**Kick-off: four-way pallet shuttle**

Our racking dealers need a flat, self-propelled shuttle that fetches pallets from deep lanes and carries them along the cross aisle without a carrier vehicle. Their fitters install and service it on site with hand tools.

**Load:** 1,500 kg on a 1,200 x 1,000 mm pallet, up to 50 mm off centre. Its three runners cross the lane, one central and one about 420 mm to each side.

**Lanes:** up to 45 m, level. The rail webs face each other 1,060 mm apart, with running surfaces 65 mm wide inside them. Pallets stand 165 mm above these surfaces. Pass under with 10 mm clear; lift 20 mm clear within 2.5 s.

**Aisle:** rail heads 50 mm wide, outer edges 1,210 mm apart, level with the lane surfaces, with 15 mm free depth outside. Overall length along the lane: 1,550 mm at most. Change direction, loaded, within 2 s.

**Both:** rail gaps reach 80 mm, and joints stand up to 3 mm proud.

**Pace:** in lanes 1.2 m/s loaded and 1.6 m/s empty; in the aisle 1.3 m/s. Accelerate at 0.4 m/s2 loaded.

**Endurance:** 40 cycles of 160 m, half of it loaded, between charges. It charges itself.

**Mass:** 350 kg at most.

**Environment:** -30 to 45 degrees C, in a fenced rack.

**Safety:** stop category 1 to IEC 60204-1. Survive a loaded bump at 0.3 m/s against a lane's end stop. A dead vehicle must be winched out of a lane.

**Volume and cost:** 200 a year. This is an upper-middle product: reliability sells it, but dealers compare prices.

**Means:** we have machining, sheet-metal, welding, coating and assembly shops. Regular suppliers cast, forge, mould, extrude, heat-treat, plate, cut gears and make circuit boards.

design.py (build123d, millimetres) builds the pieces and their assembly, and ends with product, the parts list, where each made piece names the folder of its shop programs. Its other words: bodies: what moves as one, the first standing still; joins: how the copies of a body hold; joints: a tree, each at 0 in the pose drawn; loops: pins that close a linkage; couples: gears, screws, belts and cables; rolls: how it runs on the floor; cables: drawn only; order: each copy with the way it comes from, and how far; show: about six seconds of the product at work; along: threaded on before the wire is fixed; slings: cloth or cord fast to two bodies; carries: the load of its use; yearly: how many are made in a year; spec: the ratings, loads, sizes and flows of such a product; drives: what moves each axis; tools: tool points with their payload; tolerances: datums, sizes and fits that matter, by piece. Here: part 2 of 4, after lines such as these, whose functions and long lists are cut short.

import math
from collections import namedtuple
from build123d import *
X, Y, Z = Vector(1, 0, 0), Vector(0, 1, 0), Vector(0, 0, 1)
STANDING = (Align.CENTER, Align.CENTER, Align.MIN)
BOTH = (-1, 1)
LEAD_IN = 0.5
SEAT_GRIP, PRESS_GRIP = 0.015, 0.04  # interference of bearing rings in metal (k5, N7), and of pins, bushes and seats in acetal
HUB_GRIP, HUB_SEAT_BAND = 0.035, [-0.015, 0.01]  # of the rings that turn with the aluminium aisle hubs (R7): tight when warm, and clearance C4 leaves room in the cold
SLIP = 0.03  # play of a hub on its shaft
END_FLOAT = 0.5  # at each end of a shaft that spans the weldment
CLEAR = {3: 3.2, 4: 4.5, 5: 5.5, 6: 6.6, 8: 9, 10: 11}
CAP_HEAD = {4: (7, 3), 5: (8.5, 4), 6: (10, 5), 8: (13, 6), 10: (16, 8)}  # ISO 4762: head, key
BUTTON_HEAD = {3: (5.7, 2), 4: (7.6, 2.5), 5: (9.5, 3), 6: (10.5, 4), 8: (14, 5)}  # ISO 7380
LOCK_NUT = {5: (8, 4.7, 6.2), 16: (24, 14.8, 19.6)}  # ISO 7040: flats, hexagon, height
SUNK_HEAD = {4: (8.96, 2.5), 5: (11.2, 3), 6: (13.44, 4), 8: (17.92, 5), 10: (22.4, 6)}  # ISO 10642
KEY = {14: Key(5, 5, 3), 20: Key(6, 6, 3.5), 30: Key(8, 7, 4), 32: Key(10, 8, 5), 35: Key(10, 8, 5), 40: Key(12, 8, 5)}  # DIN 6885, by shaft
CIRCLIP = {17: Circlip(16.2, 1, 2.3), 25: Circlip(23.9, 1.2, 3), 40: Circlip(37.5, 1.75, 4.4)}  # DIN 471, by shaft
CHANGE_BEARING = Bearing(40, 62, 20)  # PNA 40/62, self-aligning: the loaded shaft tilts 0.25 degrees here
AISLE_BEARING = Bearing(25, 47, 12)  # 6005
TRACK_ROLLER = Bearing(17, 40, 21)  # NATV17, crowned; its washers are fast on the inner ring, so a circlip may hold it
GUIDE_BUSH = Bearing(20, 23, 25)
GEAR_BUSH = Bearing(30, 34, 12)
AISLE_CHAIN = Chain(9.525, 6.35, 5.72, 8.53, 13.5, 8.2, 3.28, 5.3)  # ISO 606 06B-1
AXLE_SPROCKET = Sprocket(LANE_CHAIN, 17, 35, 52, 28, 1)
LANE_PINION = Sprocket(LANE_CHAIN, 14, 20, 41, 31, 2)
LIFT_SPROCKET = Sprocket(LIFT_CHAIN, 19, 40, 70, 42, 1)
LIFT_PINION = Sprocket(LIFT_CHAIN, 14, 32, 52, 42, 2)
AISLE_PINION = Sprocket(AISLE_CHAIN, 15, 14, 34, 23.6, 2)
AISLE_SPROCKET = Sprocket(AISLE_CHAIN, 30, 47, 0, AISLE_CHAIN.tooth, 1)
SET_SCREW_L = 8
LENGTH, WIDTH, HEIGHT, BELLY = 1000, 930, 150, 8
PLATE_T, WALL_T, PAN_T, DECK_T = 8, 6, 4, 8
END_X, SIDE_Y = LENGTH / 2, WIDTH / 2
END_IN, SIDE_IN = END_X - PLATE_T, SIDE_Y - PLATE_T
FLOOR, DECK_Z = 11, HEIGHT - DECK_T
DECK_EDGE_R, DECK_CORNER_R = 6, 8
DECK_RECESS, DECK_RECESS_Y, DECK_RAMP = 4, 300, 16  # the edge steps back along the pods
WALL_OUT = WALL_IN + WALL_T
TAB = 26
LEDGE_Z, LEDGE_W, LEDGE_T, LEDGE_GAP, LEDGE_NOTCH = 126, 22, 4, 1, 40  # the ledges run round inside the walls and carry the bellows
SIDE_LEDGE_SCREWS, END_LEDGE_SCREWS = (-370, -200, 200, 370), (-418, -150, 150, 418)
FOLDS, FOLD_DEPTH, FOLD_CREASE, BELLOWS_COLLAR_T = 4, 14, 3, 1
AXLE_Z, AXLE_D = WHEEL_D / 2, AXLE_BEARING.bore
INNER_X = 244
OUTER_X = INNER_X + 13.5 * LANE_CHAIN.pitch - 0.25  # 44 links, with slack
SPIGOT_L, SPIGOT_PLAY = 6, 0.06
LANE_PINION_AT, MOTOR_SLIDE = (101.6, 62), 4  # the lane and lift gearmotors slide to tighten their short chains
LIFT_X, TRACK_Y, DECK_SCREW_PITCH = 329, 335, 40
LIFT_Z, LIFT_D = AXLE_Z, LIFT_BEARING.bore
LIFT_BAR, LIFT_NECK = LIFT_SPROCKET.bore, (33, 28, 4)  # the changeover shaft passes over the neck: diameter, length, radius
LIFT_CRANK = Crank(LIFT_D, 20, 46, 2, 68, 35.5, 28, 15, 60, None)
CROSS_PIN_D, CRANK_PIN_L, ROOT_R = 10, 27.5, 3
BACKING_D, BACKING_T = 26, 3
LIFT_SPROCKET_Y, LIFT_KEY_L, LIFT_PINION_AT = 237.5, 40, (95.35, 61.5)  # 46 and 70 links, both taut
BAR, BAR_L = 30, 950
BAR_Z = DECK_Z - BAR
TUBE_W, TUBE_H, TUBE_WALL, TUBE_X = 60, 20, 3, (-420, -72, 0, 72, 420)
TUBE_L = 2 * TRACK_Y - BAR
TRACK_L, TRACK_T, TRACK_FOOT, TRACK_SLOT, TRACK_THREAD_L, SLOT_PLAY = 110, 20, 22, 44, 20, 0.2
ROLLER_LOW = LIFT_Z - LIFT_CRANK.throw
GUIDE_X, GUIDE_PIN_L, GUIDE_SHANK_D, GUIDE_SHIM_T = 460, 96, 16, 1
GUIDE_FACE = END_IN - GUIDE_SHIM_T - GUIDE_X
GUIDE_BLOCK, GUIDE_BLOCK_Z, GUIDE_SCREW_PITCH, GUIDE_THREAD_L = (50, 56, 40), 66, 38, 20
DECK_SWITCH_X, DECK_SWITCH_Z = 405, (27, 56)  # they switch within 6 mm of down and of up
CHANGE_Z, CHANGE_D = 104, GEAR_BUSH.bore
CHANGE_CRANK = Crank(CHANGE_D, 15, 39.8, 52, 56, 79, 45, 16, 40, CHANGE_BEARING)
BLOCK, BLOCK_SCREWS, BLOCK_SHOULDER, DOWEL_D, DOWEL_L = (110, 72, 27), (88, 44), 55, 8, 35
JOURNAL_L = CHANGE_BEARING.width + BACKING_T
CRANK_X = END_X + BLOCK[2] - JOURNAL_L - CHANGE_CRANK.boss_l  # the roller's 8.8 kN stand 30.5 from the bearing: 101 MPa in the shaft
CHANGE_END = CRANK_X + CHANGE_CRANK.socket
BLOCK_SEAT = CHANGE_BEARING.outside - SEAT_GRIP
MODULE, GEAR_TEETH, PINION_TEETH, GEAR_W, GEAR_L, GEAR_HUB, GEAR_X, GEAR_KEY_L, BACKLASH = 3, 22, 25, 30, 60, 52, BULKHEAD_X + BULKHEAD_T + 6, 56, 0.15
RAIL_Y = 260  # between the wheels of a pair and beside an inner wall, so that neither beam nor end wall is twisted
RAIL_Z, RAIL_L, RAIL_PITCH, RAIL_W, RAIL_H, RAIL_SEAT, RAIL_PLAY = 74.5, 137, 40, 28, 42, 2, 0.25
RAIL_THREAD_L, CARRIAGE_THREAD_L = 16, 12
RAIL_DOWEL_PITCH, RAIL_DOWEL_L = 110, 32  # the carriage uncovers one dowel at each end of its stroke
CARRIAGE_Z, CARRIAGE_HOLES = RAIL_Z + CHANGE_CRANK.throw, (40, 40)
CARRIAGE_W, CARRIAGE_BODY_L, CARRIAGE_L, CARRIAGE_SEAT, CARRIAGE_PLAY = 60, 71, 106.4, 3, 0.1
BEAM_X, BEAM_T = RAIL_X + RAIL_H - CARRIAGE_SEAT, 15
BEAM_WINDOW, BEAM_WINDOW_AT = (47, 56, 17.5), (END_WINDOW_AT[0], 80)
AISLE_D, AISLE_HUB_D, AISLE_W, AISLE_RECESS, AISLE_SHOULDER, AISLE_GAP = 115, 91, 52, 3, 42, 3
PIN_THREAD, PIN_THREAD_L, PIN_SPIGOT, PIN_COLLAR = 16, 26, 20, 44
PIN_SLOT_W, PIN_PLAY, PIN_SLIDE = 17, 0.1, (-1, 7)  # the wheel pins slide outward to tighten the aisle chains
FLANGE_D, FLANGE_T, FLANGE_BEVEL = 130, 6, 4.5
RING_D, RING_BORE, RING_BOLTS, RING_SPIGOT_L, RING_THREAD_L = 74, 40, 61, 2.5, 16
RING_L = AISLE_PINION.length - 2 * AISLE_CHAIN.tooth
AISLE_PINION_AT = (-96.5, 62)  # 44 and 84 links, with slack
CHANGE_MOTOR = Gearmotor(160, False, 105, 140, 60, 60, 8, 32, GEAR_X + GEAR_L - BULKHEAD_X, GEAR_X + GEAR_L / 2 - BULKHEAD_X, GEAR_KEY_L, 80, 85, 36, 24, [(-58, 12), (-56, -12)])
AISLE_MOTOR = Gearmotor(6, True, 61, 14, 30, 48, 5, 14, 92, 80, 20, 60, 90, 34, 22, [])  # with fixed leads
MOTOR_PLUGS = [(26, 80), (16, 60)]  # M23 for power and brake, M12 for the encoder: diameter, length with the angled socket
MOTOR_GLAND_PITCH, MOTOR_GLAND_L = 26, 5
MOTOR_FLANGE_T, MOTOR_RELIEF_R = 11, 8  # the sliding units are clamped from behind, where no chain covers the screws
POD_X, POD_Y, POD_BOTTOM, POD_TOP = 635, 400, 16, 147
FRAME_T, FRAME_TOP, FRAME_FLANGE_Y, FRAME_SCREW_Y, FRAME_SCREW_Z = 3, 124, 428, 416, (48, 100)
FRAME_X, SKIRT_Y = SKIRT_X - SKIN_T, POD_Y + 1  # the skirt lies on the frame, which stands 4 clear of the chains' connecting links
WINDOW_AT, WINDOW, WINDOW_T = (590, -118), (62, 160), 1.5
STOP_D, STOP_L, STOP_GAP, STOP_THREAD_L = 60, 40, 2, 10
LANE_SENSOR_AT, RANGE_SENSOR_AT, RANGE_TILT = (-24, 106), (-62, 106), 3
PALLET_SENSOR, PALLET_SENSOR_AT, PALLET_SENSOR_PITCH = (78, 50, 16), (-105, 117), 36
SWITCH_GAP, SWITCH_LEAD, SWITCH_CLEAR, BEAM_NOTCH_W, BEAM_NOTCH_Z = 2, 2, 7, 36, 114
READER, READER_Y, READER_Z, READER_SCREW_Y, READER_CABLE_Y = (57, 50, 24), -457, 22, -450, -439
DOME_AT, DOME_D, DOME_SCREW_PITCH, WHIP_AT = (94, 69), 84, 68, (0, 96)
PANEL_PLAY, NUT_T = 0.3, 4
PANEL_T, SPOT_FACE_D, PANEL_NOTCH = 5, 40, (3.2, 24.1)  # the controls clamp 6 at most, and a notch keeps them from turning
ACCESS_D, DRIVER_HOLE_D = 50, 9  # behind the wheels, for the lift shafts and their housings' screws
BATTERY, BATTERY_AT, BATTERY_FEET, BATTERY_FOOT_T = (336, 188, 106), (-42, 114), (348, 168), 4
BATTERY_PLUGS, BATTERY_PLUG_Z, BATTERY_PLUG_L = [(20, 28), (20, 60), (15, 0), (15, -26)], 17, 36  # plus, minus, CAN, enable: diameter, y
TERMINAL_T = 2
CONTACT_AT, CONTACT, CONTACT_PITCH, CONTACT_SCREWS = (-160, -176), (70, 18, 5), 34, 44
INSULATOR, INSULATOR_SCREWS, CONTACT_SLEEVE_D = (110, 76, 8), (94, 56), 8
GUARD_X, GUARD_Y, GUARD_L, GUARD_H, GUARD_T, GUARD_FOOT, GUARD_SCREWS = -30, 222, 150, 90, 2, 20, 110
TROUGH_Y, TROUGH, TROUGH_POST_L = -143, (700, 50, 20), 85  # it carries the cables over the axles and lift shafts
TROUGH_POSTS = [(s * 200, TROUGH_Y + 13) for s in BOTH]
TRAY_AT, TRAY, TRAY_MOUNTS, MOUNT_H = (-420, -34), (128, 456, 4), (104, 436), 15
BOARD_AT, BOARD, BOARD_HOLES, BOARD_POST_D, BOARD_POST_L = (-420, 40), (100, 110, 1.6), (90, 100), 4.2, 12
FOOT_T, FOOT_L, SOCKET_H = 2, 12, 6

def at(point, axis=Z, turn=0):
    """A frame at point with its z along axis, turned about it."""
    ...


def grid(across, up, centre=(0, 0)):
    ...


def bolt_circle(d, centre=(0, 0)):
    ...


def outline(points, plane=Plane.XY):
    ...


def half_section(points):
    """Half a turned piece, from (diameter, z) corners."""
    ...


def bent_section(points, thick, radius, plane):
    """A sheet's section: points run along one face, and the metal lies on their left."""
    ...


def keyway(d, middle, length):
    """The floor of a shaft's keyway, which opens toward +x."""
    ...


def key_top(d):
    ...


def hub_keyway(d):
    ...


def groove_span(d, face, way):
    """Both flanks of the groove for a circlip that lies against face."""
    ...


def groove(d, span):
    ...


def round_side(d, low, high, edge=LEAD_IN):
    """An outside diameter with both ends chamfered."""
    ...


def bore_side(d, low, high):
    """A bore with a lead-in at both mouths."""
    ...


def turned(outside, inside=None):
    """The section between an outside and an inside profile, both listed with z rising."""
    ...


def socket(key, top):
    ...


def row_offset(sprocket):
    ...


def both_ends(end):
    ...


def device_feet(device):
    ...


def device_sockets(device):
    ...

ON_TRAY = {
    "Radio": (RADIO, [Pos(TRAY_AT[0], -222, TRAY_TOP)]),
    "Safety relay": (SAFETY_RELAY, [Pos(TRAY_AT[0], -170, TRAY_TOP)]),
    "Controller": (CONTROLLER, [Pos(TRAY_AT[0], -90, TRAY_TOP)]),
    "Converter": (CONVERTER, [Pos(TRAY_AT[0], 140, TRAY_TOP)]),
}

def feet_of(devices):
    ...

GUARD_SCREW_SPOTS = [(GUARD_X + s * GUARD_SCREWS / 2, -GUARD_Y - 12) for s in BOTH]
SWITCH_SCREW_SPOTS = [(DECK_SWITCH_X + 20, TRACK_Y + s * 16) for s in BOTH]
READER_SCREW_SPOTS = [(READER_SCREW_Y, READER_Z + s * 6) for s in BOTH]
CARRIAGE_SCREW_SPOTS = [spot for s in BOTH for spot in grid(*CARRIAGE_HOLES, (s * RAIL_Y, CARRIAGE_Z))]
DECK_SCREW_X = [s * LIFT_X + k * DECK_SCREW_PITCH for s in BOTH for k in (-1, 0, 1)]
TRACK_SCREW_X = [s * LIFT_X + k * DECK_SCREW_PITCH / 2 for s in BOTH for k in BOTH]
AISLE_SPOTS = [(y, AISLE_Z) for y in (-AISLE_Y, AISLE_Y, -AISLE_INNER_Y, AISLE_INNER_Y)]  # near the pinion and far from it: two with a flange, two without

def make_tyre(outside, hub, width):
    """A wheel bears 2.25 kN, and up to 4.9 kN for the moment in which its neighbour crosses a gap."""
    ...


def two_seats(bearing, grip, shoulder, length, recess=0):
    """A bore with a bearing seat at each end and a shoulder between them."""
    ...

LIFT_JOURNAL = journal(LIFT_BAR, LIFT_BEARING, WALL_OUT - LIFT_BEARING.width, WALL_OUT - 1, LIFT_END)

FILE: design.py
def make_lift_shaft():
    neck_d, neck_l, neck_r = LIFT_NECK
    with BuildPart() as shaft:
        revolve(turned(both_ends(LIFT_JOURNAL)))
        with BuildSketch(Plane.XZ), Locations((neck_d / 2, 0)):
            RectangleRounded(3 * neck_r, neck_l, neck_r, align=(Align.MIN, Align.CENTER))
        revolve(mode=Mode.SUBTRACT)
        extrude(keyway(LIFT_BAR, -LIFT_SPROCKET_Y, LIFT_KEY_L), LIFT_BAR, mode=Mode.SUBTRACT)
        with Locations([at((0, 0, s * (WALL_OUT + LIFT_CRANK.cross_at)), Y) for s in BOTH]):
            Hole(CROSS_PIN_D / 2)
    return shaft.part


def crank_profiles(crank):
    """The body's outside and socket about the shaft, and the pin about its own axis."""
    pin = TRACK_ROLLER.bore + SEAT_GRIP
    boss = [(crank.boss, 0), (crank.boss, crank.boss_l)]
    if crank.bearing:  # it is its own journal
        seat, end = crank.bearing.bore + SEAT_GRIP, crank.boss_l + JOURNAL_L
        boss = [*round_side(crank.boss, 0, end)[:2], (crank.boss, crank.boss_l - 7), (seat, crank.boss_l - 6), (seat, end)]
    web = boss[-1][1]
    return ([*boss, (crank.body - 2, web), (crank.body, web + 1), (crank.body, crank.length)],
            [*bore_side(crank.bore, 0, crank.socket)[:2], (crank.bore, crank.socket), (0, crank.socket), (0, crank.length)],
            [(pin, crank.length), *round_side(pin, 0, crank.length + CRANK_PIN_L)[2:]])


def crank_groove(crank):
    return groove_span(TRACK_ROLLER.bore, crank.length + BACKING_T + TRACK_ROLLER.width, 1)


def root_edge(part, z):
    """Where a pin or journal meets the web's face at z."""
    return part.edges().filter_by_position(Axis.Z, z - 0.1, z + 0.1).sort_by(SortBy.LENGTH)[0]


def make_crank(crank):
    outside, inside, pin = crank_profiles(crank)
    with BuildPart() as crank_pin:
        revolve(turned(pin))
        revolve(groove(TRACK_ROLLER.bore, crank_groove(crank)), mode=Mode.SUBTRACT)
    with BuildPart() as part:
        revolve(turned(outside, inside))
        with Locations((crank.throw, 0)):
            add(crank_pin.part)
        fillet(root_edge(part, crank.length), ROOT_R)
        with Locations(at((0, 0, crank.cross_at), X)):
            Hole(CROSS_PIN_D / 2)
    return part.part


def make_lift_crank():
    return make_crank(LIFT_CRANK)


def backing_bore(d):
    return [(d + 0.2 + 2 * ROOT_R, 0), (d + 0.2, BACKING_T - 0.5), (d + 0.2, BACKING_T)]


BACKING_OUT, BACKING_IN = round_side(BACKING_D, 0, BACKING_T, 0.2), backing_bore(TRACK_ROLLER.bore)


def make_backing_ring():
    """Bridges the fillet at a crank pin's root, and gives the roller its shoulder."""
    with BuildPart() as ring:
        revolve(turned(BACKING_OUT, BACKING_IN))
    return ring.part


def make_roller_track():
    with BuildPart() as track:
        with BuildSketch() as sketch:
            with Locations((0, TRACK_FOOT)):
                Rectangle(TRACK_L, BAR_Z - TRACK_FOOT, align=(Align.CENTER, Align.MIN))
            with Locations((0, ROLLER_LOW - SLOT_PLAY / 2)):
                SlotCenterToCenter(TRACK_SLOT, TRACK_ROLLER.outside + SLOT_PLAY, mode=Mode.SUBTRACT)
        extrude(amount=TRACK_T)
        with Locations([at((s * DECK_SCREW_PITCH / 2, BAR_Z, TRACK_T / 2), Y) for s in BOTH]):
            Hole(8 / 2, TRACK_THREAD_L)
    return track.part


def make_deck_plate():
    half = [(END_X - DECK_RECESS, DECK_RECESS_Y), (END_X, DECK_RECESS_Y + DECK_RAMP), (END_X, SIDE_Y)]
    end = [(x, -y) for x, y in half[::-1]] + half
    with BuildPart() as plate:
        with BuildSketch() as sketch:
            Polygon(*end, *[(-x, -y) for x, y in end], align=None)
            fillet([corner for corner in sketch.vertices() if abs(corner.Y) < SIDE_Y], DECK_RAMP)
            fillet([corner for corner in sketch.vertices() if abs(corner.Y) > POD_Y], DECK_CORNER_R)
        extrude(amount=DECK_T)
        fillet(plate.edges().group_by(Axis.Z)[-1], DECK_EDGE_R)
        with Locations([(x, s * TRACK_Y, DECK_T) for x in DECK_SCREW_X for s in BOTH]):
            CounterSinkHole(CLEAR[8] / 2, SUNK_HEAD[8][0] / 2, counter_sink_angle=90)
    return plate.part


def make_deck_bar():
    with BuildPart() as bar:
        Box(BAR_L, BAR, BAR)
        with Locations([(x, 0) for x in DECK_SCREW_X]):
            Hole(8 / 2)
        with Locations([(x, 0, BAR / 2) for x in TRACK_SCREW_X]):
            CounterSinkHole(CLEAR[8] / 2, SUNK_HEAD[8][0] / 2, counter_sink_angle=90)
        with GridLocations(2 * GUIDE_X, 0, 2, 1):
            Hole(GUIDE_SHANK_D / 2)
    return bar.part


def make_deck_tube():
    with BuildPart() as tube:
        with BuildSketch(Plane.YZ):
            RectangleRounded(TUBE_W, TUBE_H, 2 * TUBE_WALL)
            RectangleRounded(TUBE_W - 2 * TUBE_WALL, TUBE_H - 2 * TUBE_WALL, TUBE_WALL, mode=Mode.SUBTRACT)
        extrude(amount=TUBE_L / 2, both=True)
    return tube.part


GUIDE_PIN_OUT = [*round_side(GUIDE_BUSH.bore - 0.1, 0, GUIDE_PIN_L), (GUIDE_SHANK_D + PRESS_GRIP, GUIDE_PIN_L), *round_side(GUIDE_SHANK_D + PRESS_GRIP, 0, GUIDE_PIN_L + BAR - 2, 1)[2:]]


def make_guide_pin():
    with BuildPart() as pin:
        revolve(turned(GUIDE_PIN_OUT))
    return pin.part


def make_guide_block():
    """About the pin's axis; its +x face is screwed to the end wall."""
    with BuildPart() as block:
        with Locations((GUIDE_FACE, 0)):
            Box(*GUIDE_BLOCK, align=(Align.MAX, Align.CENTER, Align.MIN))
        with Locations((0, 0, GUIDE_BLOCK[2])):
            CounterSinkHole(GUIDE_BUSH.outside / 2, GUIDE_BUSH.outside / 2 + LEAD_IN, counter_sink_angle=90)
        with Locations([at((GUIDE_FACE, s * GUIDE_SCREW_PITCH / 2, GUIDE_BLOCK[2] / 2), X) for s in BOTH]):
            Hole(8 / 2, GUIDE_THREAD_L)
    return block.part


def make_guide_shim():
    """Chosen from 0.5 to 1.5 thick, to fill the gap that is left once the blocks sit on the deck's pins."""
    with BuildPart() as shim:
        Box(*GUIDE_BLOCK[1:], GUIDE_SHIM_T, align=STANDING)
        with GridLocations(GUIDE_SCREW_PITCH, 0, 2, 1):
            Hole(CLEAR[8] / 2)
    return shim.part


# ---- Changeover
def make_changeover_shaft():
    """Ground bar, f7."""
    with BuildPart() as shaft:
        revolve(turned(round_side(CHANGE_D - SLIP, -CHANGE_END, CHANGE_END, 1)))
        extrude(keyway(CHANGE_D, GEAR_X + GEAR_L / 2, GEAR_KEY_L), CHANGE_D, mode=Mode.SUBTRACT)
        with Locations([at((0, 0, s * (CRANK_X + CHANGE_CRANK.cross_at)), X) for s in BOTH]):
            Hole(CROSS_PIN_D / 2)
    return shaft.part


JOURNAL_GROOVE = groove_span(CHANGE_BEARING.bore, CHANGE_CRANK.boss_l, -1)


def make_changeover_crank():
    """Hardened and tempered to 38 HRC; socket, journal, pin and both root fillets are ground.
    9.5 kN on the roller, from zero each time, raise 450 MPa in tension and 600 in compression in the fillets: a Goodman sum of 0.66."""
    with BuildPart() as crank:
        add(make_crank(CHANGE_CRANK))
        fillet(root_edge(crank, CHANGE_CRANK.boss_l + JOURNAL_L), ROOT_R)
        revolve(groove(CHANGE_BEARING.bore, JOURNAL_GROOVE), mode=Mode.SUBTRACT)
    return crank.part


JOURNAL_RIB_D = CHANGE_BEARING.bore + 6
JOURNAL_RING_OUT = [*round_side(CHANGE_CRANK.body, 0, BACKING_T - END_FLOAT, 0.2), (JOURNAL_RIB_D, BACKING_T - END_FLOAT), (JOURNAL_RIB_D, BACKING_T)]
JOURNAL_RING_IN = backing_bore(CHANGE_BEARING.bore)


def make_journal_ring():
    """Bridges the fillet at the journal's root. Its rib backs the inner ring, and its rim stops the shaft's float against the outer ring."""
    with BuildPart() as ring:
        revolve(turned(JOURNAL_RING_OUT, JOURNAL_RING_IN))
    return ring.part


def make_changeover_block():
    """It stands outside the end wall, and brings the bearing close to the crank's roller."""
    with BuildPart() as block:
        Box(*BLOCK, align=STANDING)
        Hole(BLOCK_SHOULDER / 2)
        with Locations((0, 0, BLOCK[2])):
            CounterSinkHole(BLOCK_SEAT / 2, BLOCK_SEAT / 2 + LEAD_IN, JOURNAL_L, counter_sink_angle=90)
        with GridLocations(*BLOCK_SCREWS, 2, 2):
            Hole(CLEAR[8] / 2)
        with GridLocations(BLOCK_SCREWS[0], 0, 2, 1):
            Hole(DOWEL_D / 2)
    return block.part


def gear_profiles(teeth, bore):
    tips = MODULE * (teeth + 2)
    return [(tips, 0), (tips, GEAR_W), (GEAR_HUB, GEAR_W), *round_side(GEAR_HUB, 0, GEAR_L)[2:]], bore_side(bore, 0, GEAR_L)


def make_spur_gear(teeth, bore):
    """Involute teeth of 20 degrees; a tooth and the keyway point along +x."""
    pitch, pressure = MODULE * teeth / 2, math.radians(20)
    base, root, past_tip = pitch * math.cos(pressure), pitch - 1.25 * MODULE, pitch + MODULE + 0.3

    def flank(r, side):
        roll = math.acos(base / max(r, base))
        half_gap = (math.pi * MODULE / 2 + BACKLASH) / (2 * pitch) - (math.tan(pressure) - pressure) + (math.tan(roll) - roll)
        return r * math.cos(half_gap), side * r * math.sin(half_gap)

    with BuildSketch() as gap:
        with BuildLine():
            for side in BOTH:
                Line(flank(root, side), flank(base, side))
                Spline([flank(base + (past_tip - base) * (k / 5) ** 1.5, side) for k in range(6)])
            ThreePointArc(flank(root, -1), (root, 0), flank(root, 1))
            ThreePointArc(flank(past_tip, -1), (past_tip, 0), flank(past_tip, 1))
        make_face()
    with BuildPart() as gear:
        revolve(turned(*gear_profiles(teeth, bore)))
        with BuildSketch(), PolarLocations(0, teeth, 180 / teeth):
            add(gap.sketch)
        extrude(amount=GEAR_W, dir=Z, mode=Mode.SUBTRACT)
        extrude(hub_keyway(bore), GEAR_L, mode=Mode.SUBTRACT)
        with Locations(at((GEAR_HUB / 2, 0, (GEAR_W + GEAR_L) / 2), X)):
            Hole(6 / 2, GEAR_HUB / 2)
    return gear.part


def make_changeover_gear():
    return make_spur_gear(GEAR_TEETH, CHANGE_D)


def make_changeover_pinion():
    return make_spur_gear(PINION_TEETH, CHANGE_MOTOR.shaft)


# ---- Aisle bogies
BEAM_SLOT_Z, BEAM_SLOT = CHANGE_Z + CHANGE_CRANK.throw - SLOT_PLAY / 2, 2 * CHANGE_CRANK.throw + 3
COUNTERBORE = (15, 7)
PIN_SLOTS = [(y + math.copysign(sum(PIN_SLIDE) / 2, y), z) for y, z in AISLE_SPOTS]
AISLE_SCREW_SPOTS = grid(AISLE_MOTOR.bolts, AISLE_MOTOR.bolts, AISLE_PINION_AT)


def make_bogie_beam():
    """The crank's roller runs in the middle slot, whose floor is hardened."""
    half = [(290, 28), (352, 48), (352, 103), (290, 126), (60, 143.5)]
    with BuildPart() as beam:
        with BuildSketch() as sketch:
            Polygon(*half, *[(-y, z) for y, z in half[::-1]], align=None)
            fillet(sketch.vertices(), 12)
            with Locations((0, BEAM_SLOT_Z)):
                SlotCenterToCenter(BEAM_SLOT, TRACK_ROLLER.outside + SLOT_PLAY, mode=Mode.SUBTRACT)
            with Locations(BEAM_WINDOW_AT):
                RectangleRounded(*BEAM_WINDOW, mode=Mode.SUBTRACT)
            with Locations((AISLE_PINION_AT[0], BEAM_NOTCH_Z)):
                RectangleRounded(BEAM_NOTCH_W, HEIGHT, 8, align=(Align.CENTER, Align.MIN), mode=Mode.SUBTRACT)
            with Locations(PIN_SLOTS):
                RectangleRounded(PIN_SPIGOT + PIN_SLIDE[1] - PIN_SLIDE[0], PIN_SLOT_W, 5.5, mode=Mode.SUBTRACT)
        extrude(amount=BEAM_T)
        with Locations([(s * RAIL_Y, CARRIAGE_Z) for s in BOTH]):  # both flanks of its seat keep a carriage from turning
            Box(CARRIAGE_W + CARRIAGE_PLAY, HEIGHT, 2 * CARRIAGE_SEAT, mode=Mode.SUBTRACT)
        with Locations(AISLE_PINION_AT):
            Hole((AISLE_MOTOR.pilot + SPIGOT_PLAY) / 2)
        with Locations(AISLE_SCREW_SPOTS):
            Hole(AISLE_MOTOR.screw / 2)
        with Locations([(*spot, BEAM_T) for spot in CARRIAGE_SCREW_SPOTS]):
            CounterBoreHole(CLEAR[8] / 2, COUNTERBORE[0] / 2, COUNTERBORE[1])
    return beam.part


AISLE_HUB_OUT, AISLE_HUB_IN = round_side(AISLE_HUB_D, 0, AISLE_W), two_seats(AISLE_BEARING, HUB_GRIP, AISLE_SHOULDER, AISLE_W, AISLE_RECESS)


def make_aisle_hub():
    with BuildPart() as hub:
        revolve(turned(AISLE_HUB_OUT, AISLE_HUB_IN))
        with Locations([(*spot, AISLE_W) for spot in bolt_circle(RING_BOLTS)]):
            Hole(6 / 2, RING_THREAD_L)
    return hub.part


ABUTMENT_D, AISLE_SPACER_L, AISLE_SPACER_NECK = 31, AISLE_W - AISLE_RECESS - 2 * AISLE_BEARING.width, 10
AISLE_SPACER_END = [*round_side(ABUTMENT_D, 0, AISLE_SPACER_L, 0.3)[:2], (ABUTMENT_D, AISLE_SPACER_NECK), (AISLE_SHOULDER - 0.6, AISLE_SPACER_NECK)]
AISLE_SPACER_OUT = AISLE_SPACER_END + [(d, AISLE_SPACER_L - z) for d, z in AISLE_SPACER_END[::-1]]
AISLE_SPACER_IN = bore_side(AISLE_BEARING.bore + 0.2, 0, AISLE_SPACER_L)


def make_aisle_spacer():
    """Between an aisle wheel's inner rings; its rib centres it in the hub until the pin is in."""
    with BuildPart() as spacer:
        revolve(turned(AISLE_SPACER_OUT, AISLE_SPACER_IN))
    return spacer.part


def make_aisle_tyre():
    return make_tyre(AISLE_D, AISLE_HUB_D, AISLE_W)


def make_wheel_flange():
    """Runs beside the aisle rail, and keeps the vehicle on it."""
    with BuildPart() as flange:
        Cylinder(FLANGE_D / 2, FLANGE_T, align=STANDING)
        chamfer(flange.edges().sort_by(Axis.Z)[-1], FLANGE_BEVEL)
        Hole((AISLE_BEARING.outside + PANEL_PLAY) / 2)
        with Locations(bolt_circle(RING_BOLTS)):
            Hole(CLEAR[6] / 2)
    return flange.part


# The wheel pin, about the beam's outer face: thread, relief, spigot, collar, bearing seat, and a nose that backs the rubber stop.
# The inner rings stand still under their load, so the seat is g6 and the wheel slides on by hand.
PIN_SEAT, PIN_SEAT_END = AISLE_BEARING.bore - 0.02, AISLE_GAP + AISLE_W + 2
NOSE_D, NOSE_END = 20, FRAME_X - FRAME_T - STOP_GAP - BEAM_X - BEAM_T
PIN_TIP, PIN_NECK, PIN_RELIEF_D, PIN_RELIEF_L = -BEAM_T - PIN_THREAD_L, 2 - BEAM_T, 13.2, 4.5
WHEEL_PIN_OUT = [(PIN_RELIEF_D, PIN_TIP), (PIN_THREAD, PIN_TIP + 1.4), (PIN_THREAD, PIN_NECK - PIN_RELIEF_L), (PIN_RELIEF_D, PIN_NECK - PIN_RELIEF_L), (PIN_RELIEF_D, PIN_NECK),
                 *round_side(PIN_SPIGOT, PIN_NECK, 0)[:2], (PIN_SPIGOT, 0), (PIN_COLLAR, 0), (PIN_COLLAR, AISLE_GAP - 1), (ABUTMENT_D, AISLE_GAP - 1), (ABUTMENT_D, AISLE_GAP),
                 (PIN_SEAT, AISLE_GAP), *round_side(PIN_SEAT, 0, PIN_SEAT_END, 1)[2:], (NOSE_D, PIN_SEAT_END), *round_side(NOSE_D, 0, NOSE_END)[2:]]
WHEEL_PIN_GROOVE = groove_span(AISLE_BEARING.bore, AISLE_GAP + AISLE_W - AISLE_RECESS, 1)


def make_wheel_pin():
    """Two flats on its spigot carry the wheel's load in the beam's slot, and hold the pin while its nut is tightened."""
    with BuildPart() as pin:
        revolve(turned(WHEEL_PIN_OUT))
        revolve(groove(AISLE_BEARING.bore, WHEEL_PIN_GROOVE), mode=Mode.SUBTRACT)
        with BuildSketch(), GridLocations(0, PIN_SLOT_W - PIN_PLAY + PIN_SPIGOT, 1, 2):
            Rectangle(PIN_SPIGOT, PIN_SPIGOT)
        extrude(amount=PIN_NECK, mode=Mode.SUBTRACT)
    return pin.part


# The carriers set the aisle sprockets in the planes of the pinion's two rows: length, and what the rear spigot passes through
CARRIER, SHORT_CARRIER, LONG_CARRIER = (RING_L, 0), (RING_L - FLANGE_T, FLANGE_T), (2 * RING_L + AISLE_CHAIN.tooth - FLANGE_T, FLANGE_T)


def carrier_profiles(length, behind):
    low, high, spigot = -behind - RING_SPIGOT_L, length + RING_SPIGOT_L, AISLE_BEARING.outside - SPIGOT_PLAY
    pilot = round_side(spigot, low, high, 0.3)
    return [*pilot[:2], (spigot, 0), *round_side(RING_D, 0, length), (spigot, length), *pilot[2:]], bore_side(RING_BORE, low, high)


def make_sprocket_carrier(size=CARRIER):
    with BuildPart() as ring:
        revolve(turned(*carrier_profiles(*size)))
        with Locations(bolt_circle(RING_BOLTS)):
            Hole(CLEAR[6] / 2)
    return ring.part


def make_short_carrier():
    return make_sprocket_carrier(SHORT_CARRIER)


def make_long_carrier():
    return make_sprocket_carrier(LONG_CARRIER)


# ---- Electrical pieces that the maker makes
def make_control_tray():
    with BuildPart() as tray:
        with BuildSketch(), Locations(TRAY_AT):
            RectangleRounded(*TRAY[:2], 6)
        extrude(amount=TRAY[2])
        for d, spots in [(CLEAR[4], grid(*TRAY_MOUNTS, TRAY_AT)), (4, feet_of(ON_TRAY)), (BOARD_POST_D, grid(*BOARD_HOLES, BOARD_AT))]:
            with Locations(spots):
                Hole(d / 2)
    return tray.part


def make_interface_board():
    with BuildPart() as board:
        Box(*BOARD, align=STANDING)
        with GridLocations(*BOARD_HOLES, 2, 2):
            Hole(CLEAR[3] / 2)
    return board.part


def make_charging_contact():
    with BuildPart() as contact:
        with BuildSketch():
            RectangleRounded(*CONTACT[:2], 4)
        extrude(amount=CONTACT[2])
        with Locations([at((s * CONTACT_SCREWS / 2, 0, 0), -Z) for s in BOTH]):
            CounterSinkHole(CLEAR[5] / 2, SUNK_HEAD[5][0] / 2, counter_sink_angle=90)
    return contact.part


def make_contact_insulator():
    with BuildPart() as insulator:
        with BuildSketch():
            RectangleRounded(*INSULATOR[:2], 6)
        extrude(amount=INSULATOR[2])
        with Locations(grid(*INSULATOR_SCREWS)):
            Hole(CLEAR[4] / 2)
        with Locations(grid(CONTACT_SCREWS, CONTACT_PITCH)):  # brass sleeves carry the current and the screws' preload through it
            Hole((CONTACT_SLEEVE_D + PANEL_PLAY) / 2)
    return insulator.part


def make_chain_guard():
    with BuildPart() as guard:
        extrude(bent_section([(GUARD_Y, GUARD_H), (GUARD_Y, 0), (GUARD_Y + GUARD_FOOT, 0)], GUARD_T, GUARD_T, Plane.YZ), GUARD_L / 2, both=True)
        with Locations([(x - GUARD_X, -y) for x, y in GUARD_SCREW_SPOTS]):
            Hole(CLEAR[4] / 2)
    return guard.part


def make_cable_trough():
    length, width, height = TROUGH
    with BuildPart() as trough:
        extrude(bent_section([(-width / 2, height), (-width / 2, 0), (width / 2, 0), (width / 2, height)], GUARD_T, GUARD_T, Plane.YZ), length / 2, both=True)
        with Locations([(x, y - TROUGH_Y) for x, y in TROUGH_POSTS]):
            Hole(CLEAR[4] / 2)
    return trough.part


def make_switch_bracket():
    with BuildPart() as bracket:
        extrude(bent_section([(0, DECK_SWITCH_Z[1] + 14 - FLOOR), (0, 0), (30, 0)], FRAME_T, FRAME_T, Plane.XZ), 24, both=True)
        with Locations([(x - DECK_SWITCH_X, y - TRACK_Y) for x, y in SWITCH_SCREW_SPOTS]):
            Hole(CLEAR[4] / 2)
        with Locations([at((0, 0, z - FLOOR), X) for z in DECK_SWITCH_Z]):
            Hole((12 + PANEL_PLAY) / 2)
    return bracket.part


# ---- Bought: fasteners and bearings
def shank(d, length):
    return [(0, -length), (d - 1.2, -length), (d, 0.6 - length)]


def make_cap_screw(d, length):
    head, key = CAP_HEAD[d]
    with BuildPart() as screw:
        revolve(half_section([*shank(d, length), (d, 0), (head, 0), (head, 0.9 * d), (0.9 * head, d), (0, d)]))
        extrude(socket(key, d), -0.55 * d, mode=Mode.SUBTRACT)
    return screw.part

def make_button_screw(d, length):
    (head, key), high = BUTTON_HEAD[d], 0.55 * d
    with BuildPart() as screw:
        with BuildSketch(Plane.XZ):
            with BuildLine():
                Polyline((0.36 * d, high), (0, high), *[(a / 2, z) for a, z in shank(d, length)], (d / 2, 0), (head / 2, 0), (head / 2, 0.15 * high))
                RadiusArc((0.36 * d, high), (head / 2, 0.15 * high), 0.75 * head)
            make_face()
        revolve()
        extrude(socket(key, high), -0.6 * high, mode=Mode.SUBTRACT)
    return screw.part


def make_sunk_screw(d, length):
    head, key = SUNK_HEAD[d]
    with BuildPart() as screw:
        revolve(half_section([*shank(d, length), (d, (d - head) / 2), (head, 0), (0, 0)]))
        extrude(socket(key, 0), -0.44 * d, mode=Mode.SUBTRACT)
    return screw.part


def make_set_screw():
    with BuildPart() as screw:
        revolve(half_section([*shank(6, SET_SCREW_L), (6, 0), (0, 0)]))
        extrude(socket(3, 0), -3.9, mode=Mode.SUBTRACT)
    return screw.part


def make_nut(d, flats, thick):
    with BuildPart() as nut:
        extrude(socket(flats, 0), thick)
        revolve(half_section([(d, 0), (flats, 0), (1.2 * flats, 0.05 * flats), (1.2 * flats, thick - 0.05 * flats), (flats, thick), (d, thick)]), mode=Mode.INTERSECT)
    return nut.part


def make_lock_nut(d):
    flats, thick, high = LOCK_NUT[d]
    with BuildPart() as nut:
        add(make_nut(d, flats, thick))
        revolve(half_section([(d, thick), (0.94 * flats, thick), (0.8 * flats, high), (d, high)]))
    return nut.part


def make_dowel(d, length):
    with BuildPart() as dowel:
        revolve(turned(round_side(d, 0, length, d / 10)))
    return dowel.part


def make_spring_pin(length):
    with BuildPart() as pin:
        add(make_dowel(CROSS_PIN_D, length))
        Hole(0.3 * CROSS_PIN_D)
        Box(CROSS_PIN_D, 1, length, align=(Align.MIN, Align.CENTER, Align.MIN), mode=Mode.SUBTRACT)
    return pin.part


def make_sleeve(bore, outside, length):
    """A bush, spacer, washer or clinch standoff."""
    with BuildPart() as sleeve:
        Cylinder(outside / 2, length, align=STANDING)
        Hole(bore / 2)
    return sleeve.part


def make_flanged_bush():
    bore, seat, flange = GEAR_BUSH.bore + 0.08, GEAR_BUSH.outside + PRESS_GRIP, GEAR_BUSH.outside + 8
    with BuildPart() as bush:
        revolve(turned([(seat, 0), (seat, GEAR_BUSH.width), (flange, GEAR_BUSH.width), (flange, GEAR_BUSH.width + 5)]))
        Hole(bore / 2)
    return bush.part


def make_key(d, length):
    with BuildPart() as key:
        extrude(keyway(d, 0, length), KEY[d].height)
    return key.part


def make_circlip(d):
    clip = CIRCLIP[d]
    eyes = [(s * (clip.band * 0.6 + 1.2), -clip.groove / 2 - clip.band / 2) for s in BOTH]
    with BuildPart() as ring:
        with BuildSketch():
            with Locations((0, 0.2 * clip.band)):
                Circle(clip.groove / 2 + 0.8 * clip.band)
            with Locations(eyes):
                Circle(0.7 * clip.band)
                Circle(0.28 * clip.band, mode=Mode.SUBTRACT)
            Circle(clip.groove / 2, mode=Mode.SUBTRACT)
            Rectangle(2.4, d, align=(Align.CENTER, Align.MAX), mode=Mode.SUBTRACT)
        extrude(amount=clip.thick)
    return ring.part


def race(bearing):
    return bearing.bore + 0.32 * (bearing.outside - bearing.bore)


def make_inner_ring(bearing):
    return make_sleeve(bearing.bore, race(bearing), bearing.width)


def make_outer_ring(bearing):
    """With its rolling elements and seals."""
    with BuildPart() as ring:
        revolve(turned(round_side(bearing.outside, 0, bearing.width, 0.3)))
        Hole(race(bearing) / 2 + 0.05)
        with Locations((0, 0, 0), (0, 0, bearing.width)):
            Cylinder((race(bearing) + 2 * bearing.outside) / 6 - 0.5, 0.6, mode=Mode.SUBTRACT)
    return ring.part


def rail_section(play):
    """Roller rail of size 30 to ISO 12090: y across, x out from its seat."""
    side = RAIL_W / 2 + play
    half = [(-play, side), (11, side), (15, side - 4), (18, side - 4), (22, side), (24 + play, side), (28 + play, side - 4)]
    return outline(half + [(x, -y) for x, y in half[::-1]])


def make_profile_rail():
    with BuildPart() as rail:
        extrude(rail_section(0), RAIL_L / 2, both=True)
        with Locations([at((0, 0, k * RAIL_PITCH), -X) for k in (-1, 0, 1)]):
            Hole(8 / 2, RAIL_THREAD_L)
        with Locations([at((0, 0, s * RAIL_DOWEL_PITCH / 2), -X) for s in BOTH]):
            Hole(DOWEL_D / 2)
    return rail.part


def make_carriage():
    with BuildPart() as carriage:
        with Locations((6, 0)):
            Box(RAIL_H - 6, CARRIAGE_W, CARRIAGE_BODY_L, align=(Align.MIN, Align.CENTER, Align.CENTER))
            Box(RAIL_H - 7.5, CARRIAGE_W - 1.5, CARRIAGE_L, align=(Align.MIN, Align.CENTER, Align.CENTER))
        extrude(rail_section(0.1), RAIL_L / 2, both=True, mode=Mode.SUBTRACT)
        with Locations([at((RAIL_H, *spot), X) for spot in grid(*CARRIAGE_HOLES)]):
            Hole(8 / 2, CARRIAGE_THREAD_L)
    return carriage.part


# ---- Bought: sprockets and chains
Wheel = namedtuple("Wheel", "sprocket centre phase")  # phase: the angle of a tooth gap


def pitch_radius(sprocket):
    return sprocket.chain.pitch / 2 / math.sin(math.pi / sprocket.teeth)


def make_sprocket(sprocket):
    """About the middle of its length, a row of teeth at the -z end; a gap, the keyway and the set screw point along +x."""
    chain, r, seat = sprocket.chain, pitch_radius(sprocket), 0.505 * sprocket.chain.roller
    lip, tip = Vector(r, 0) + Vector(seat, 0).rotate(Axis.Z, 112), Vector(r + 0.3 * chain.pitch, 0.5 * chain.pitch)
    with BuildSketch() as gap:
        with BuildLine():
            ThreePointArc(lip, (r - seat, 0), (lip.X, -lip.Y))
            Polyline((lip.X, -lip.Y), (tip.X, -tip.Y), tip, lip)
        make_face()
    with BuildSketch() as teeth:
        Circle(r + 0.2 * chain.pitch)
        with PolarLocations(0, sprocket.teeth):
            add(gap.sketch, mode=Mode.SUBTRACT)
    with BuildPart() as part:
        for side in BOTH[:sprocket.rows]:
            with BuildSketch(Plane.XY.offset(side * row_offset(sprocket))):
                add(teeth.sketch)
            extrude(amount=chain.tooth / 2, both=True)
        if sprocket.hub:
            Cylinder(sprocket.hub / 2, sprocket.length)
            extrude(hub_keyway(sprocket.bore), sprocket.length, both=True, mode=Mode.SUBTRACT)
            with Locations(at((sprocket.hub / 2, 0, 0), X)):
                Hole(6 / 2, sprocket.hub / 2)
        else:
            with Locations(bolt_circle(RING_BOLTS)):
                Hole(CLEAR[6] / 2)
        revolve(turned(bore_side(sprocket.bore + SLIP, -sprocket.length / 2, sprocket.length / 2)), mode=Mode.SUBTRACT)
    return part.part


def chain_path(a, b):
    """The angles at which the two strands touch the sprockets, and the pitches in each strand of a chain with an even number of links."""
    way = Vector(b.centre) - Vector(a.centre)
    lean = math.degrees(math.asin((pitch_radius(a.sprocket) - pitch_radius(b.sprocket)) / way.length))
    wrapped = a.sprocket.teeth * (0.5 + lean / 180) + b.sprocket.teeth * (0.5 - lean / 180)
    links = 2 * round(way.length * math.cos(math.radians(lean)) / a.sprocket.chain.pitch + wrapped / 2)
    heading = math.degrees(math.atan2(way.Y, way.X))
    return heading + 90 - lean, heading - 90 + lean, (links - wrapped) / 2, links


def driven(a, sprocket, centre):
    """The sprocket that a chain from a drives, turned so that it takes the rollers with its key near the top."""
    out, _, strand, _ = chain_path(a, Wheel(sprocket, centre, 0))
    tooth = 360 / sprocket.teeth
    phase = out - ((out - a.phase) * a.sprocket.teeth / 360 - strand) * tooth
    return Wheel(sprocket, centre, 90 + math.remainder(phase - 90, tooth))


def chain_pins(a, b):
    """Clockwise: the rollers that lie in each sprocket's gaps, and those of the strand that leaves it."""
    out, back, _, _ = chain_path(a, b)
    seated = []
    for wheel, start, end in ((a, back + 360, out), (b, out, back)):
        tooth = 360 / wheel.sprocket.teeth
        gaps = range(math.floor((start - wheel.phase) / tooth + 0.5), math.ceil((end - wheel.phase) / tooth - 0.5) - 1, -1)
        seated.append([Vector(wheel.centre) + Vector(pitch_radius(wheel.sprocket), 0).rotate(Axis.Z, wheel.phase + k * tooth) for k in gaps])
    pins = []
    for here, there in (seated, seated[::-1]):
        strand = there[0] - here[-1]
        count = round(strand.length / a.sprocket.chain.pitch)
        pins += here + [here[-1] + strand * (k / count) for k in range(1, count)]
    return pins


def strand_top(a, b, x):
    """Just over the upper strand's rollers at x."""
    chain = a.sprocket.chain
    return max(pin.Y for pin in chain_pins(a, b) if abs(pin.X - x) < chain.pitch) + chain.roller / 2 + 0.1


def make_chain(a, b, clip=0):
    """clip: how far a connecting link stands out toward +z."""
    chain, pins = a.sprocket.chain, chain_pins(a, b)
    links = [at((p + q) / 2, Z, math.degrees(math.atan2(q.Y - p.Y, q.X - p.X))) for p, q in zip(pins, pins[1:] + pins[:1])]
    with BuildPart() as inner:
        with BuildSketch(Plane.XY.offset(chain.inside / 2), Plane.XY.offset(-chain.link / 2)):
            SlotCenterToCenter(chain.pitch, chain.plate)
        extrude(amount=(chain.link - chain.inside) / 2)
    with BuildPart() as outer:
        with BuildSketch(Plane.XY.offset(chain.link / 2 + 0.1), Plane.XY.offset(-chain.link / 2 - 1.6)):
            SlotCenterToCenter(chain.pitch, 0.9 * chain.plate)
        extrude(amount=1.5)
    with BuildPart() as loop:
        with Locations(links[::2]):
            add(inner.part)
        with Locations(links[1::2]):
            add(outer.part)
        with Locations(pins):
            Cylinder(chain.roller / 2, chain.inside - 0.2)
            Cylinder(chain.pin / 2, chain.width)
        if clip:
            with Locations(pins[1:3]):
                Cylinder(chain.pin / 2, chain.width / 2 + clip, align=STANDING)
            with BuildSketch(Plane(links[1]).offset(chain.width / 2)):
                SlotCenterToCenter(chain.pitch, 0.8 * chain.plate)
            extrude(amount=clip / 3)
    return loop.part


LANE_DRIVER = Wheel(LANE_PINION, LANE_PINION_AT, 90)
AXLE_WHEELS = [driven(LANE_DRIVER, AXLE_SPROCKET, (s * INNER_X, AXLE_Z)) for s in BOTH]
STUB_WHEELS = [driven(wheel, AXLE_SPROCKET, (s * OUTER_X, AXLE_Z)) for s, wheel in zip(BOTH, AXLE_WHEELS)]
LIFT_DRIVER = Wheel(LIFT_PINION, LIFT_PINION_AT, 90 - 180 / LIFT_PINION.teeth)
LIFT_WHEELS = [Wheel(LIFT_SPROCKET, (-LIFT_X, LIFT_Z), 180), Wheel(LIFT_SPROCKET, (LIFT_X, LIFT_Z), 0)]
AISLE_DRIVER = Wheel(AISLE_PINION, AISLE_PINION_AT, 90)
INNER_WHEELS = [driven(AISLE_DRIVER, AISLE_SPROCKET, spot) for spot in AISLE_SPOTS[2:]]
OUTER_WHEELS = [driven(wheel, AISLE_SPROCKET, spot) for wheel, spot in zip(INNER_WHEELS, AISLE_SPOTS)]


# ---- Bought: servo gearmotors. The mounting face lies on z = 0 and the output points along +z.
# A bevel head has its motor along -x; the aisle unit is mounted by its back, the lane and lift units by an output flange, the changeover unit by its tapped face.
def by_back(unit):
    return unit.reach > unit.head


def by_flange(unit):
    return unit.bevel and not by_back(unit)


def motor_line(unit):
    """The frame of the motor's flange, with z toward the encoder."""
    if not unit.bevel:
        return at((0, 0, -unit.stages), -Z)
    return Plane((-unit.head / 2 - unit.stages, 0, unit.head / 2 if by_back(unit) else -unit.head / 2), x_dir=Z, z_dir=-X).location


def input_length(unit):
    """From the motor's flange to the output stage."""
    return unit.stages + (unit.head - unit.shaft) / 2 - 0.2 if unit.bevel else unit.stages / 2 - 0.2


def output_root(unit):
    if not unit.bevel:
        return -unit.stages / 2
    return 8 if by_back(unit) else 8 - unit.head


def make_reducer_case(unit):
    back = by_back(unit)
    with BuildPart() as case:
        with BuildSketch():
            if unit.bevel:
                RectangleRounded(unit.head, unit.head, 5)
            else:
                Circle(unit.head / 2)
        extrude(amount=unit.head if back else -unit.head)
        if by_flange(unit):
            pitch = unit.bolts + 2 * MOTOR_RELIEF_R
            with BuildSketch(Plane.XY.offset(-MOTOR_FLANGE_T)), GridLocations(pitch, pitch, 2, 2):
                RectangleRounded(4 * MOTOR_RELIEF_R, 4 * MOTOR_RELIEF_R, MOTOR_RELIEF_R)
            extrude(amount=-unit.head, mode=Mode.SUBTRACT)
        with BuildSketch(Plane(motor_line(unit))):
            Circle(unit.head / 2 - 3)
        extrude(amount=-unit.stages)
        with BuildSketch(Plane(motor_line(unit))):
            RectangleRounded(unit.frame, unit.frame, 5)
        extrude(amount=-10)
        with BuildSketch():
            Circle(unit.pilot / 2)
        extrude(amount=-4 if back else 4)
        with Locations((0, 0, output_root(unit) - 0.05)):
            Cylinder(unit.shaft / 2 + 0.05, 2 * unit.head, align=STANDING, mode=Mode.SUBTRACT)
        with Locations(motor_line(unit)):
            Hole(7.05, input_length(unit) + (unit.shaft / 2 if unit.bevel else 1))
        with Locations([(*spot, unit.head * back) for spot in grid(unit.bolts, unit.bolts)]):
            if back:
                CounterBoreHole(CLEAR[unit.screw] / 2, 5, 6)
            elif by_flange(unit):
                Hole(CLEAR[unit.screw] / 2)
            else:
                Hole(unit.screw / 2, 18)
    return case.part


def make_reducer_output(unit):
    with BuildPart() as shaft:
        revolve(turned(round_side(unit.shaft, output_root(unit), unit.reach)))
        extrude(keyway(unit.shaft, unit.key_at, unit.key_l), KEY[unit.shaft].height)
    return shaft.part


def motor_section(unit, start, size):
    with BuildSketch(Plane(motor_line(unit)).offset(start), mode=Mode.PRIVATE) as sketch:
        Rectangle(size, size)
        chamfer(sketch.vertices(), size / 7)
    return sketch.sketch


def make_motor_stator(unit):
    with BuildPart() as stator:
        extrude(motor_section(unit, 0, unit.frame), unit.winding)
        with BuildSketch(Plane(motor_line(unit))):
            RectangleRounded(unit.frame, unit.frame, 5)
        extrude(amount=8)
        with Locations(motor_line(unit)):
            Hole(7.05)
            with Locations((0, 0, 12)):
                Cylinder(unit.frame / 4 + 0.5, unit.winding, align=STANDING, mode=Mode.SUBTRACT)
    return stator.part


def make_motor_rotor(unit):
    with BuildPart() as rotor, Locations(motor_line(unit)):
        with Locations((0, 0, -input_length(unit))):
            Cylinder(7, input_length(unit) + unit.winding + unit.brake + 10, align=STANDING)
        with Locations((0, 0, 13)):
            Cylinder(unit.frame / 4, unit.winding - 14, align=STANDING)
    return rotor.part


def make_motor_brake(unit):
    with BuildPart() as brake:
        extrude(motor_section(unit, unit.winding, unit.frame - 1), unit.brake)
        with Locations(motor_line(unit) * Pos(0, 0, unit.winding)):
            Hole(7.05)
    return brake.part


def motor_leads(unit):
    """Where the cables leave: power with brake, and encoder. Plugs lie along the motor and point toward its flange."""
    end = motor_line(unit) * Pos(0, 0, unit.winding + unit.brake + unit.encoder)
    if unit.plugs:
        return [end * at((*spot, -length), -Z) for spot, (_, length) in zip(unit.plugs, MOTOR_PLUGS)]
    return [end * Pos(s * MOTOR_GLAND_PITCH / 2, 0, MOTOR_GLAND_L) for s in BOTH]


def make_motor_encoder(unit):
    with BuildPart() as encoder:
        extrude(motor_section(unit, unit.winding + unit.brake, unit.frame - 4), unit.encoder)
        with Locations(motor_line(unit) * Pos(0, 0, unit.winding + unit.brake)):
            Hole(7.5, 11)
        for spot, (d, _) in zip(unit.plugs, MOTOR_PLUGS):
            with BuildSketch(Plane(motor_line(unit)).offset(unit.winding + unit.brake + 2)):
                SlotCenterPoint(Vector(spot) * 0.8, spot, d - 4)
            extrude(amount=unit.encoder - 4)
        for lead, (d, length) in zip(motor_leads(unit), MOTOR_PLUGS if unit.plugs else 2 * [(16, MOTOR_GLAND_L)]):
            with Locations(lead):
                Cylinder(d / 2, length, align=(Align.CENTER, Align.CENTER, Align.MAX))
    return encoder.part


# ---- Bought: electrical units
def make_device(device, ribs=0):
    """A cased unit with two feet, and its plug sockets on top."""
    with BuildPart() as unit:
        Box(device.length, device.width, device.height, align=STANDING)
        chamfer(unit.edges().group_by(Axis.Z)[-1], 1.5)
        Box(device.length + 2 * FOOT_L, device.width, FOOT_T, align=STANDING)
        if ribs:
            with Locations((0, 0, FOOT_T + 3)), GridLocations(device.length / (ribs + 1), device.width, ribs, 2):
                Box(4, 6, device.height, align=STANDING, mode=Mode.SUBTRACT)
        with Locations(device_sockets(device)):
            Box(16, 13, SOCKET_H, align=STANDING)
        with Locations(device_feet(device)):
            Hole(CLEAR[4] / 2)
    return unit.part


def make_battery():
    """A closed case with a foot at each end, and its four plugs."""
    length, width, _ = BATTERY
    with BuildPart() as battery:
        Box(*BATTERY, align=STANDING)
        chamfer(battery.edges().group_by(Axis.Z)[-1], 3)
        Box(length + 2 * FOOT_L, width, BATTERY_FOOT_T, align=STANDING)
        for d, y in BATTERY_PLUGS:
            with Locations(at((length / 2, y, BATTERY_PLUG_Z), X)):
                Cylinder(d / 2, BATTERY_PLUG_L, align=STANDING)
        with Locations(grid(*BATTERY_FEET)):
            Hole(CLEAR[4] / 2)
    return battery.part


def make_cable_lug(d):
    """A crimp ring terminal for 10 mm2, its barrel along +x."""
    with BuildPart() as lug:
        with BuildSketch(), Locations((5, 0)):
            SlotCenterToCenter(10, 11)
        extrude(amount=TERMINAL_T)
        with Locations(at((9, 0, 4.5), X)):
            Cylinder(4, 12, align=STANDING)
        Hole(CLEAR[d] / 2)
    return lug.part


def make_tray_mount():
    with BuildPart() as mount:
        Cylinder(15 / 2, MOUNT_H, align=STANDING)
        with Locations(at((0, 0, 0), -Z), (0, 0, MOUNT_H)):
            Hole(4 / 2, 5)
    return mount.part


def make_trough_post():
    with BuildPart() as post:
        extrude(socket(8, 0), TROUGH_POST_L)
        with Locations(at((0, 0, 0), -Z), (0, 0, TROUGH_POST_L)):
            Hole(4 / 2, 10)
    return post.part


def make_clinch_stud():
    with BuildPart() as stud:
        revolve(turned([(10, 0), *round_side(10, 0, 12, 0.6)[2:]]))
    return stud.part


def make_rubber_stop():
    with BuildPart() as stop:
        revolve(turned([(STOP_D, 0), (STOP_D, STOP_L)], [(10, 0), (10, STOP_THREAD_L), (0, STOP_THREAD_L), (0, STOP_L)]))
        fillet(stop.edges().sort_by(Axis.Z)[-1], 5)
    return stop.part


def make_grommet(window, wall):
    """Edging strip round a cable window in a wall that lies on z = 0."""
    (width, height, radius), web, lip, lip_t = window, 1.5, 3, 1
    with BuildPart() as grommet:
        with BuildSketch():
            RectangleRounded(*window)
        extrude(amount=wall)
        with BuildSketch(Plane.XY.offset(-lip_t), Plane.XY.offset(wall)):
            RectangleRounded(width + 2 * lip, height + 2 * lip, radius + lip)
        extrude(amount=lip_t)
        with BuildSketch(Plane.XY.offset(-lip_t)):
            RectangleRounded(width - 2 * web, height - 2 * web, radius - web)
        extrude(amount=wall + 2 * lip_t, mode=Mode.SUBTRACT)
    return grommet.part


def bellows_loop(inset, z):
    with BuildSketch(Plane.XY.offset(z), mode=Mode.PRIVATE) as sketch:
        Rectangle(2 * (END_IN - LEDGE_GAP - inset), 2 * (SIDE_IN - LEDGE_GAP - inset))
        chamfer(sketch.vertices(), FOLD_DEPTH - inset / 2)
    return sketch.sketch


def make_deck_bellows():
    """Folded flat between the ledges and the deck; it opens with the lift, and keeps hands, splinters and drips out of the body."""
    top = DECK_Z - LEDGE_Z - LEDGE_T - BELLOWS_COLLAR_T
    creases = [((FOLD_DEPTH - FOLD_CREASE) * (k % 2), BELLOWS_COLLAR_T + (top - BELLOWS_COLLAR_T) * k / (2 * FOLDS)) for k in range(2 * FOLDS + 1)]
    with BuildPart() as bellows:
        loft([bellows_loop(inset, z) for inset, z in creases], ruled=True)
        loft([bellows_loop(inset + FOLD_CREASE, z) for inset, z in creases], ruled=True, mode=Mode.SUBTRACT)
        for z in (0, top):
            extrude(bellows_loop(0, z), BELLOWS_COLLAR_T)
            extrude(bellows_loop(FOLD_DEPTH, z), BELLOWS_COLLAR_T, mode=Mode.SUBTRACT)
    return bellows.part


def make_cable_clip():
    with BuildPart() as clip:
        extrude(outline([(-14, 0), (14, 0), (14, 1.5), (-12, 1.5), (-12, 15), (12, 15), (12, 4), (13.5, 4), (13.5, 16.5), (-13.5, 16.5), (-13.5, 1.5), (-14, 1.5)], Plane.YZ), 8, both=True)
    return clip.part


def make_hole_plug():
    with BuildPart() as plug:
        revolve(half_section([(ACCESS_D - 3, 0), (ACCESS_D - 3, -PLATE_T - 3), (ACCESS_D - 1, -PLATE_T - 3), (ACCESS_D + 0.8, -PLATE_T), (ACCESS_D, -PLATE_T),
                              (ACCESS_D, 0), (ACCESS_D + 5, 0), (ACCESS_D + 2, 2), (0, 2), (0, 0)]))
    return plug.part


# ---- Bought: panel fittings. The panel's face lies on z = 0, the threaded body behind it.
FITTING_L = {22: 36, 18: 20, 16: 22, 12: 20}


def fitting_section(thread, face):
    return half_section([(0, -FITTING_L[thread]), (thread, -FITTING_L[thread]), (thread, 0), *face, (0, face[-1][1])])


def nib():
    """Lies in the notch of a 22 mm hole."""
    return outline([(-1.5, 10), (1.5, 10), (1.5, 12.7), (-1.5, 12.7)])


def make_reset_button():
    with BuildPart() as button:
        revolve(fitting_section(22, [(27, 0), (27, 4), (25, 5), (21, 5), (21, 4), (20, 4), (20, 6)]))
        extrude(nib(), PANEL_T - 1, dir=-Z)
    return button.part


def make_stop_button():
    with BuildPart() as button:
        revolve(fitting_section(22, [(27, 0), (27, 5), (18, 5), (18, 10), (30, 10), (30, 20)]))
        extrude(nib(), PANEL_T - 1, dir=-Z)
        fillet(button.edges().sort_by(Axis.Z)[-1], 6)
    return button.part


def make_lamp():
    with BuildPart() as lamp:
        revolve(fitting_section(16, [(22, 0), (22, 3), (19, 3), (19, 8)]))
        fillet(lamp.edges().sort_by(Axis.Z)[-1], 4)
    return lamp.part


def make_aisle_sensor():
    with BuildPart() as sensor:
        revolve(fitting_section(22, [(28, 0), (28, 2), (26, 3)]))
    return sensor.part


def make_white_fitting(mouth):
    """A white bezel with a pointed head, two wings and a groove; mouth is the sketch of its opening."""
    half = [(13, -16), (13, -5), (16, -1), (16, 3), (14, 6), (14, 19), (3, 29)]
    with BuildPart() as fitting:
        revolve(fitting_section(22, [(22, 1)]))
        extrude(nib(), PANEL_T - 1, dir=-Z)
        with BuildSketch() as bezel:
            Polygon(*half, *[(-x, y) for x, y in half[::-1]], align=None)
            fillet(bezel.vertices(), 3)
        extrude(amount=7)
        with Locations((0, 13, 7)):
            Box(20, 3, 8, mode=Mode.SUBTRACT)
        with Locations((0, 22, 7)):
            Hole(1.5, 4)
        with BuildSketch(Plane.XY.offset(7)), Locations((0, -2)):
            add(mouth)
        extrude(amount=-14, mode=Mode.SUBTRACT)
    return fitting.part


def make_key_switch():
    return make_white_fitting(SlotOverall(9, 6, rotation=90))


def make_charging_socket():
    return make_white_fitting(Circle(4))


def make_service_socket():
    with BuildPart() as fitting:
        revolve(fitting_section(16, [(14, 0), (14, 10), (12, 11)]))
        extrude(socket(20, 0), 4)
        with Locations((0, 0, 11)):
            Hole(4.5, 6)
    return fitting.part


def make_dome_antenna():
    with BuildPart() as dome:
        revolve(fitting_section(16, [(DOME_D, 0), (DOME_D, 3), (DOME_D - 2, 4), (48, 4), (48, 28)]))
        fillet(dome.edges().sort_by(Axis.Z)[-1], 20)
        with GridLocations(DOME_SCREW_PITCH, 0, 2, 1):
            Hole(CLEAR[4] / 2)
    return dome.part


def make_stub_antenna():
    with BuildPart() as antenna:
        revolve(fitting_section(12, [(15, 0), (15, 2), (10, 2), (10, 15)]))
        with Locations(at((0, 0, 10), Y)):
            Cylinder(4, 10, align=STANDING)
            with Locations((0, 0, 8)):
                Cylinder(9, 4, align=STANDING)
                Cone(7, 5, 20, align=STANDING)
    return antenna.part


def make_lane_sensor():
    with BuildPart() as sensor:
        revolve(fitting_section(18, [(18, 19), (16, 20)]))
        extrude(socket(24, 0), NUT_T)
    return sensor.part


def make_range_sensor():
    """Its head looks up a little, so that the beam meets a stored pallet from 1 to 4 m ahead."""
    with BuildPart() as sensor:
        revolve(fitting_section(18, [(18, 10)]))
        extrude(socket(24, 0), NUT_T)
        with Locations(Pos(0, 0, 9) * Rot(-RANGE_TILT, 0, 0)):
            Cylinder(8, 10, align=STANDING)
    return sensor.part


def make_proximity_switch(nose):
    with BuildPart() as switch:
        revolve(fitting_section(12, [(12, nose - 1), (10, nose)]))
        extrude(socket(17, 0), NUT_T)
    return switch.part


def make_pallet_sensor():
    """Screwed by its +x face; it looks up."""
    with BuildPart() as sensor:
        Box(*PALLET_SENSOR, align=(Align.MAX, Align.CENTER, Align.CENTER))
        chamfer(sensor.edges().filter_by(Axis.Z), 2)
        with Locations((WINDOW_AT[0] - FRAME_X + FRAME_T, 0, PALLET_SENSOR[2] / 2)), GridLocations(0, 26, 1, 2):
            Cylinder(10, 2, align=STANDING)
        with Locations([at((0, s * PALLET_SENSOR_PITCH / 2, 0), X) for s in BOTH]):
            Hole(4 / 2, 9)
    return sensor.part


def make_code_reader():
    """Drawn where the right one stands; it looks down at the codes on the rail."""
    with BuildPart() as reader:
        with Locations((END_X, READER_Y, READER_Z)):
            Box(*READER, align=(Align.MIN, Align.CENTER, Align.CENTER))
        fillet(reader.edges().filter_by(Axis.Z), 3)
        with Locations((END_X + READER[0] / 2, READER_Y - 11, READER_Z - READER[2] / 2)):
            Hole(9, 1)
        with Locations([at((END_X + READER[0], *spot), X) for spot in READER_SCREW_SPOTS]):
            CounterBoreHole(CLEAR[4] / 2, 4, 14)
    return reader.part


# ---- Where the copies stand. Pairs are listed left then right, and front then rear.
FLIP = Rot(180, 0, 0)
ENDS = [Rot(0, 0, 180), Location()]  # the two pods are alike, turned half round
HALVES = [Location(), FLIP]  # the two ends of a shaft


def cross(wheel):
    """The frame of a shaft that lies across the lane: z toward the front, x toward its key."""
    return at((wheel.centre[0], 0, wheel.centre[1]), -Y, wheel.phase)


def on_ends(x, spots, axis=X, turn=0):
    return [end * at((x, *spot), axis, turn) for end in ENDS for spot in spots]


def on_face(spots, y=-SIDE_Y, axis=-Y):
    return [at((x, y, z), axis) for x, z in spots]


def level(z, spots):
    return [Pos(*spot, z) for spot in spots]


def shifted(frames, *heights):
    return [frame * Pos(0, 0, z) for frame in frames for z in heights]


def bolted(frames, spots, z, flip=False):
    return [frame * at((*spot, z), -Z if flip else Z) for frame in frames for spot in spots]


def on_key(frames, d):
    return [frame * at((key_top(d) + SET_SCREW_L, 0, 0), X) for frame in frames]


def in_line(sprocket, pinion):
    """Brings a sprocket's teeth into the plane of one row of a double pinion."""
    return Pos(0, 0, row_offset(sprocket) - row_offset(pinion))


def copies(piece, places):
    return [place * piece for place in places]


SIDE_LEDGES, END_LEDGES = [end * Pos(0, -SIDE_IN, LEDGE_Z) for end in ENDS[::-1]], on_ends(END_IN, [(0, LEDGE_Z)], Z, 90)
LEDGE_SCREWS = bolted(SIDE_LEDGES, [(x, TAB / 2) for x in SIDE_LEDGE_SCREWS], 0) + bolted(END_LEDGES, [(x, TAB / 2) for x in END_LEDGE_SCREWS], 0)

AXLES = [cross(wheel) for wheel in AXLE_WHEELS]
AXLE_ENDS = [axle * half for axle in AXLES for half in HALVES]
STUBS = [cross(wheel) * half for wheel in STUB_WHEELS for half in HALVES]
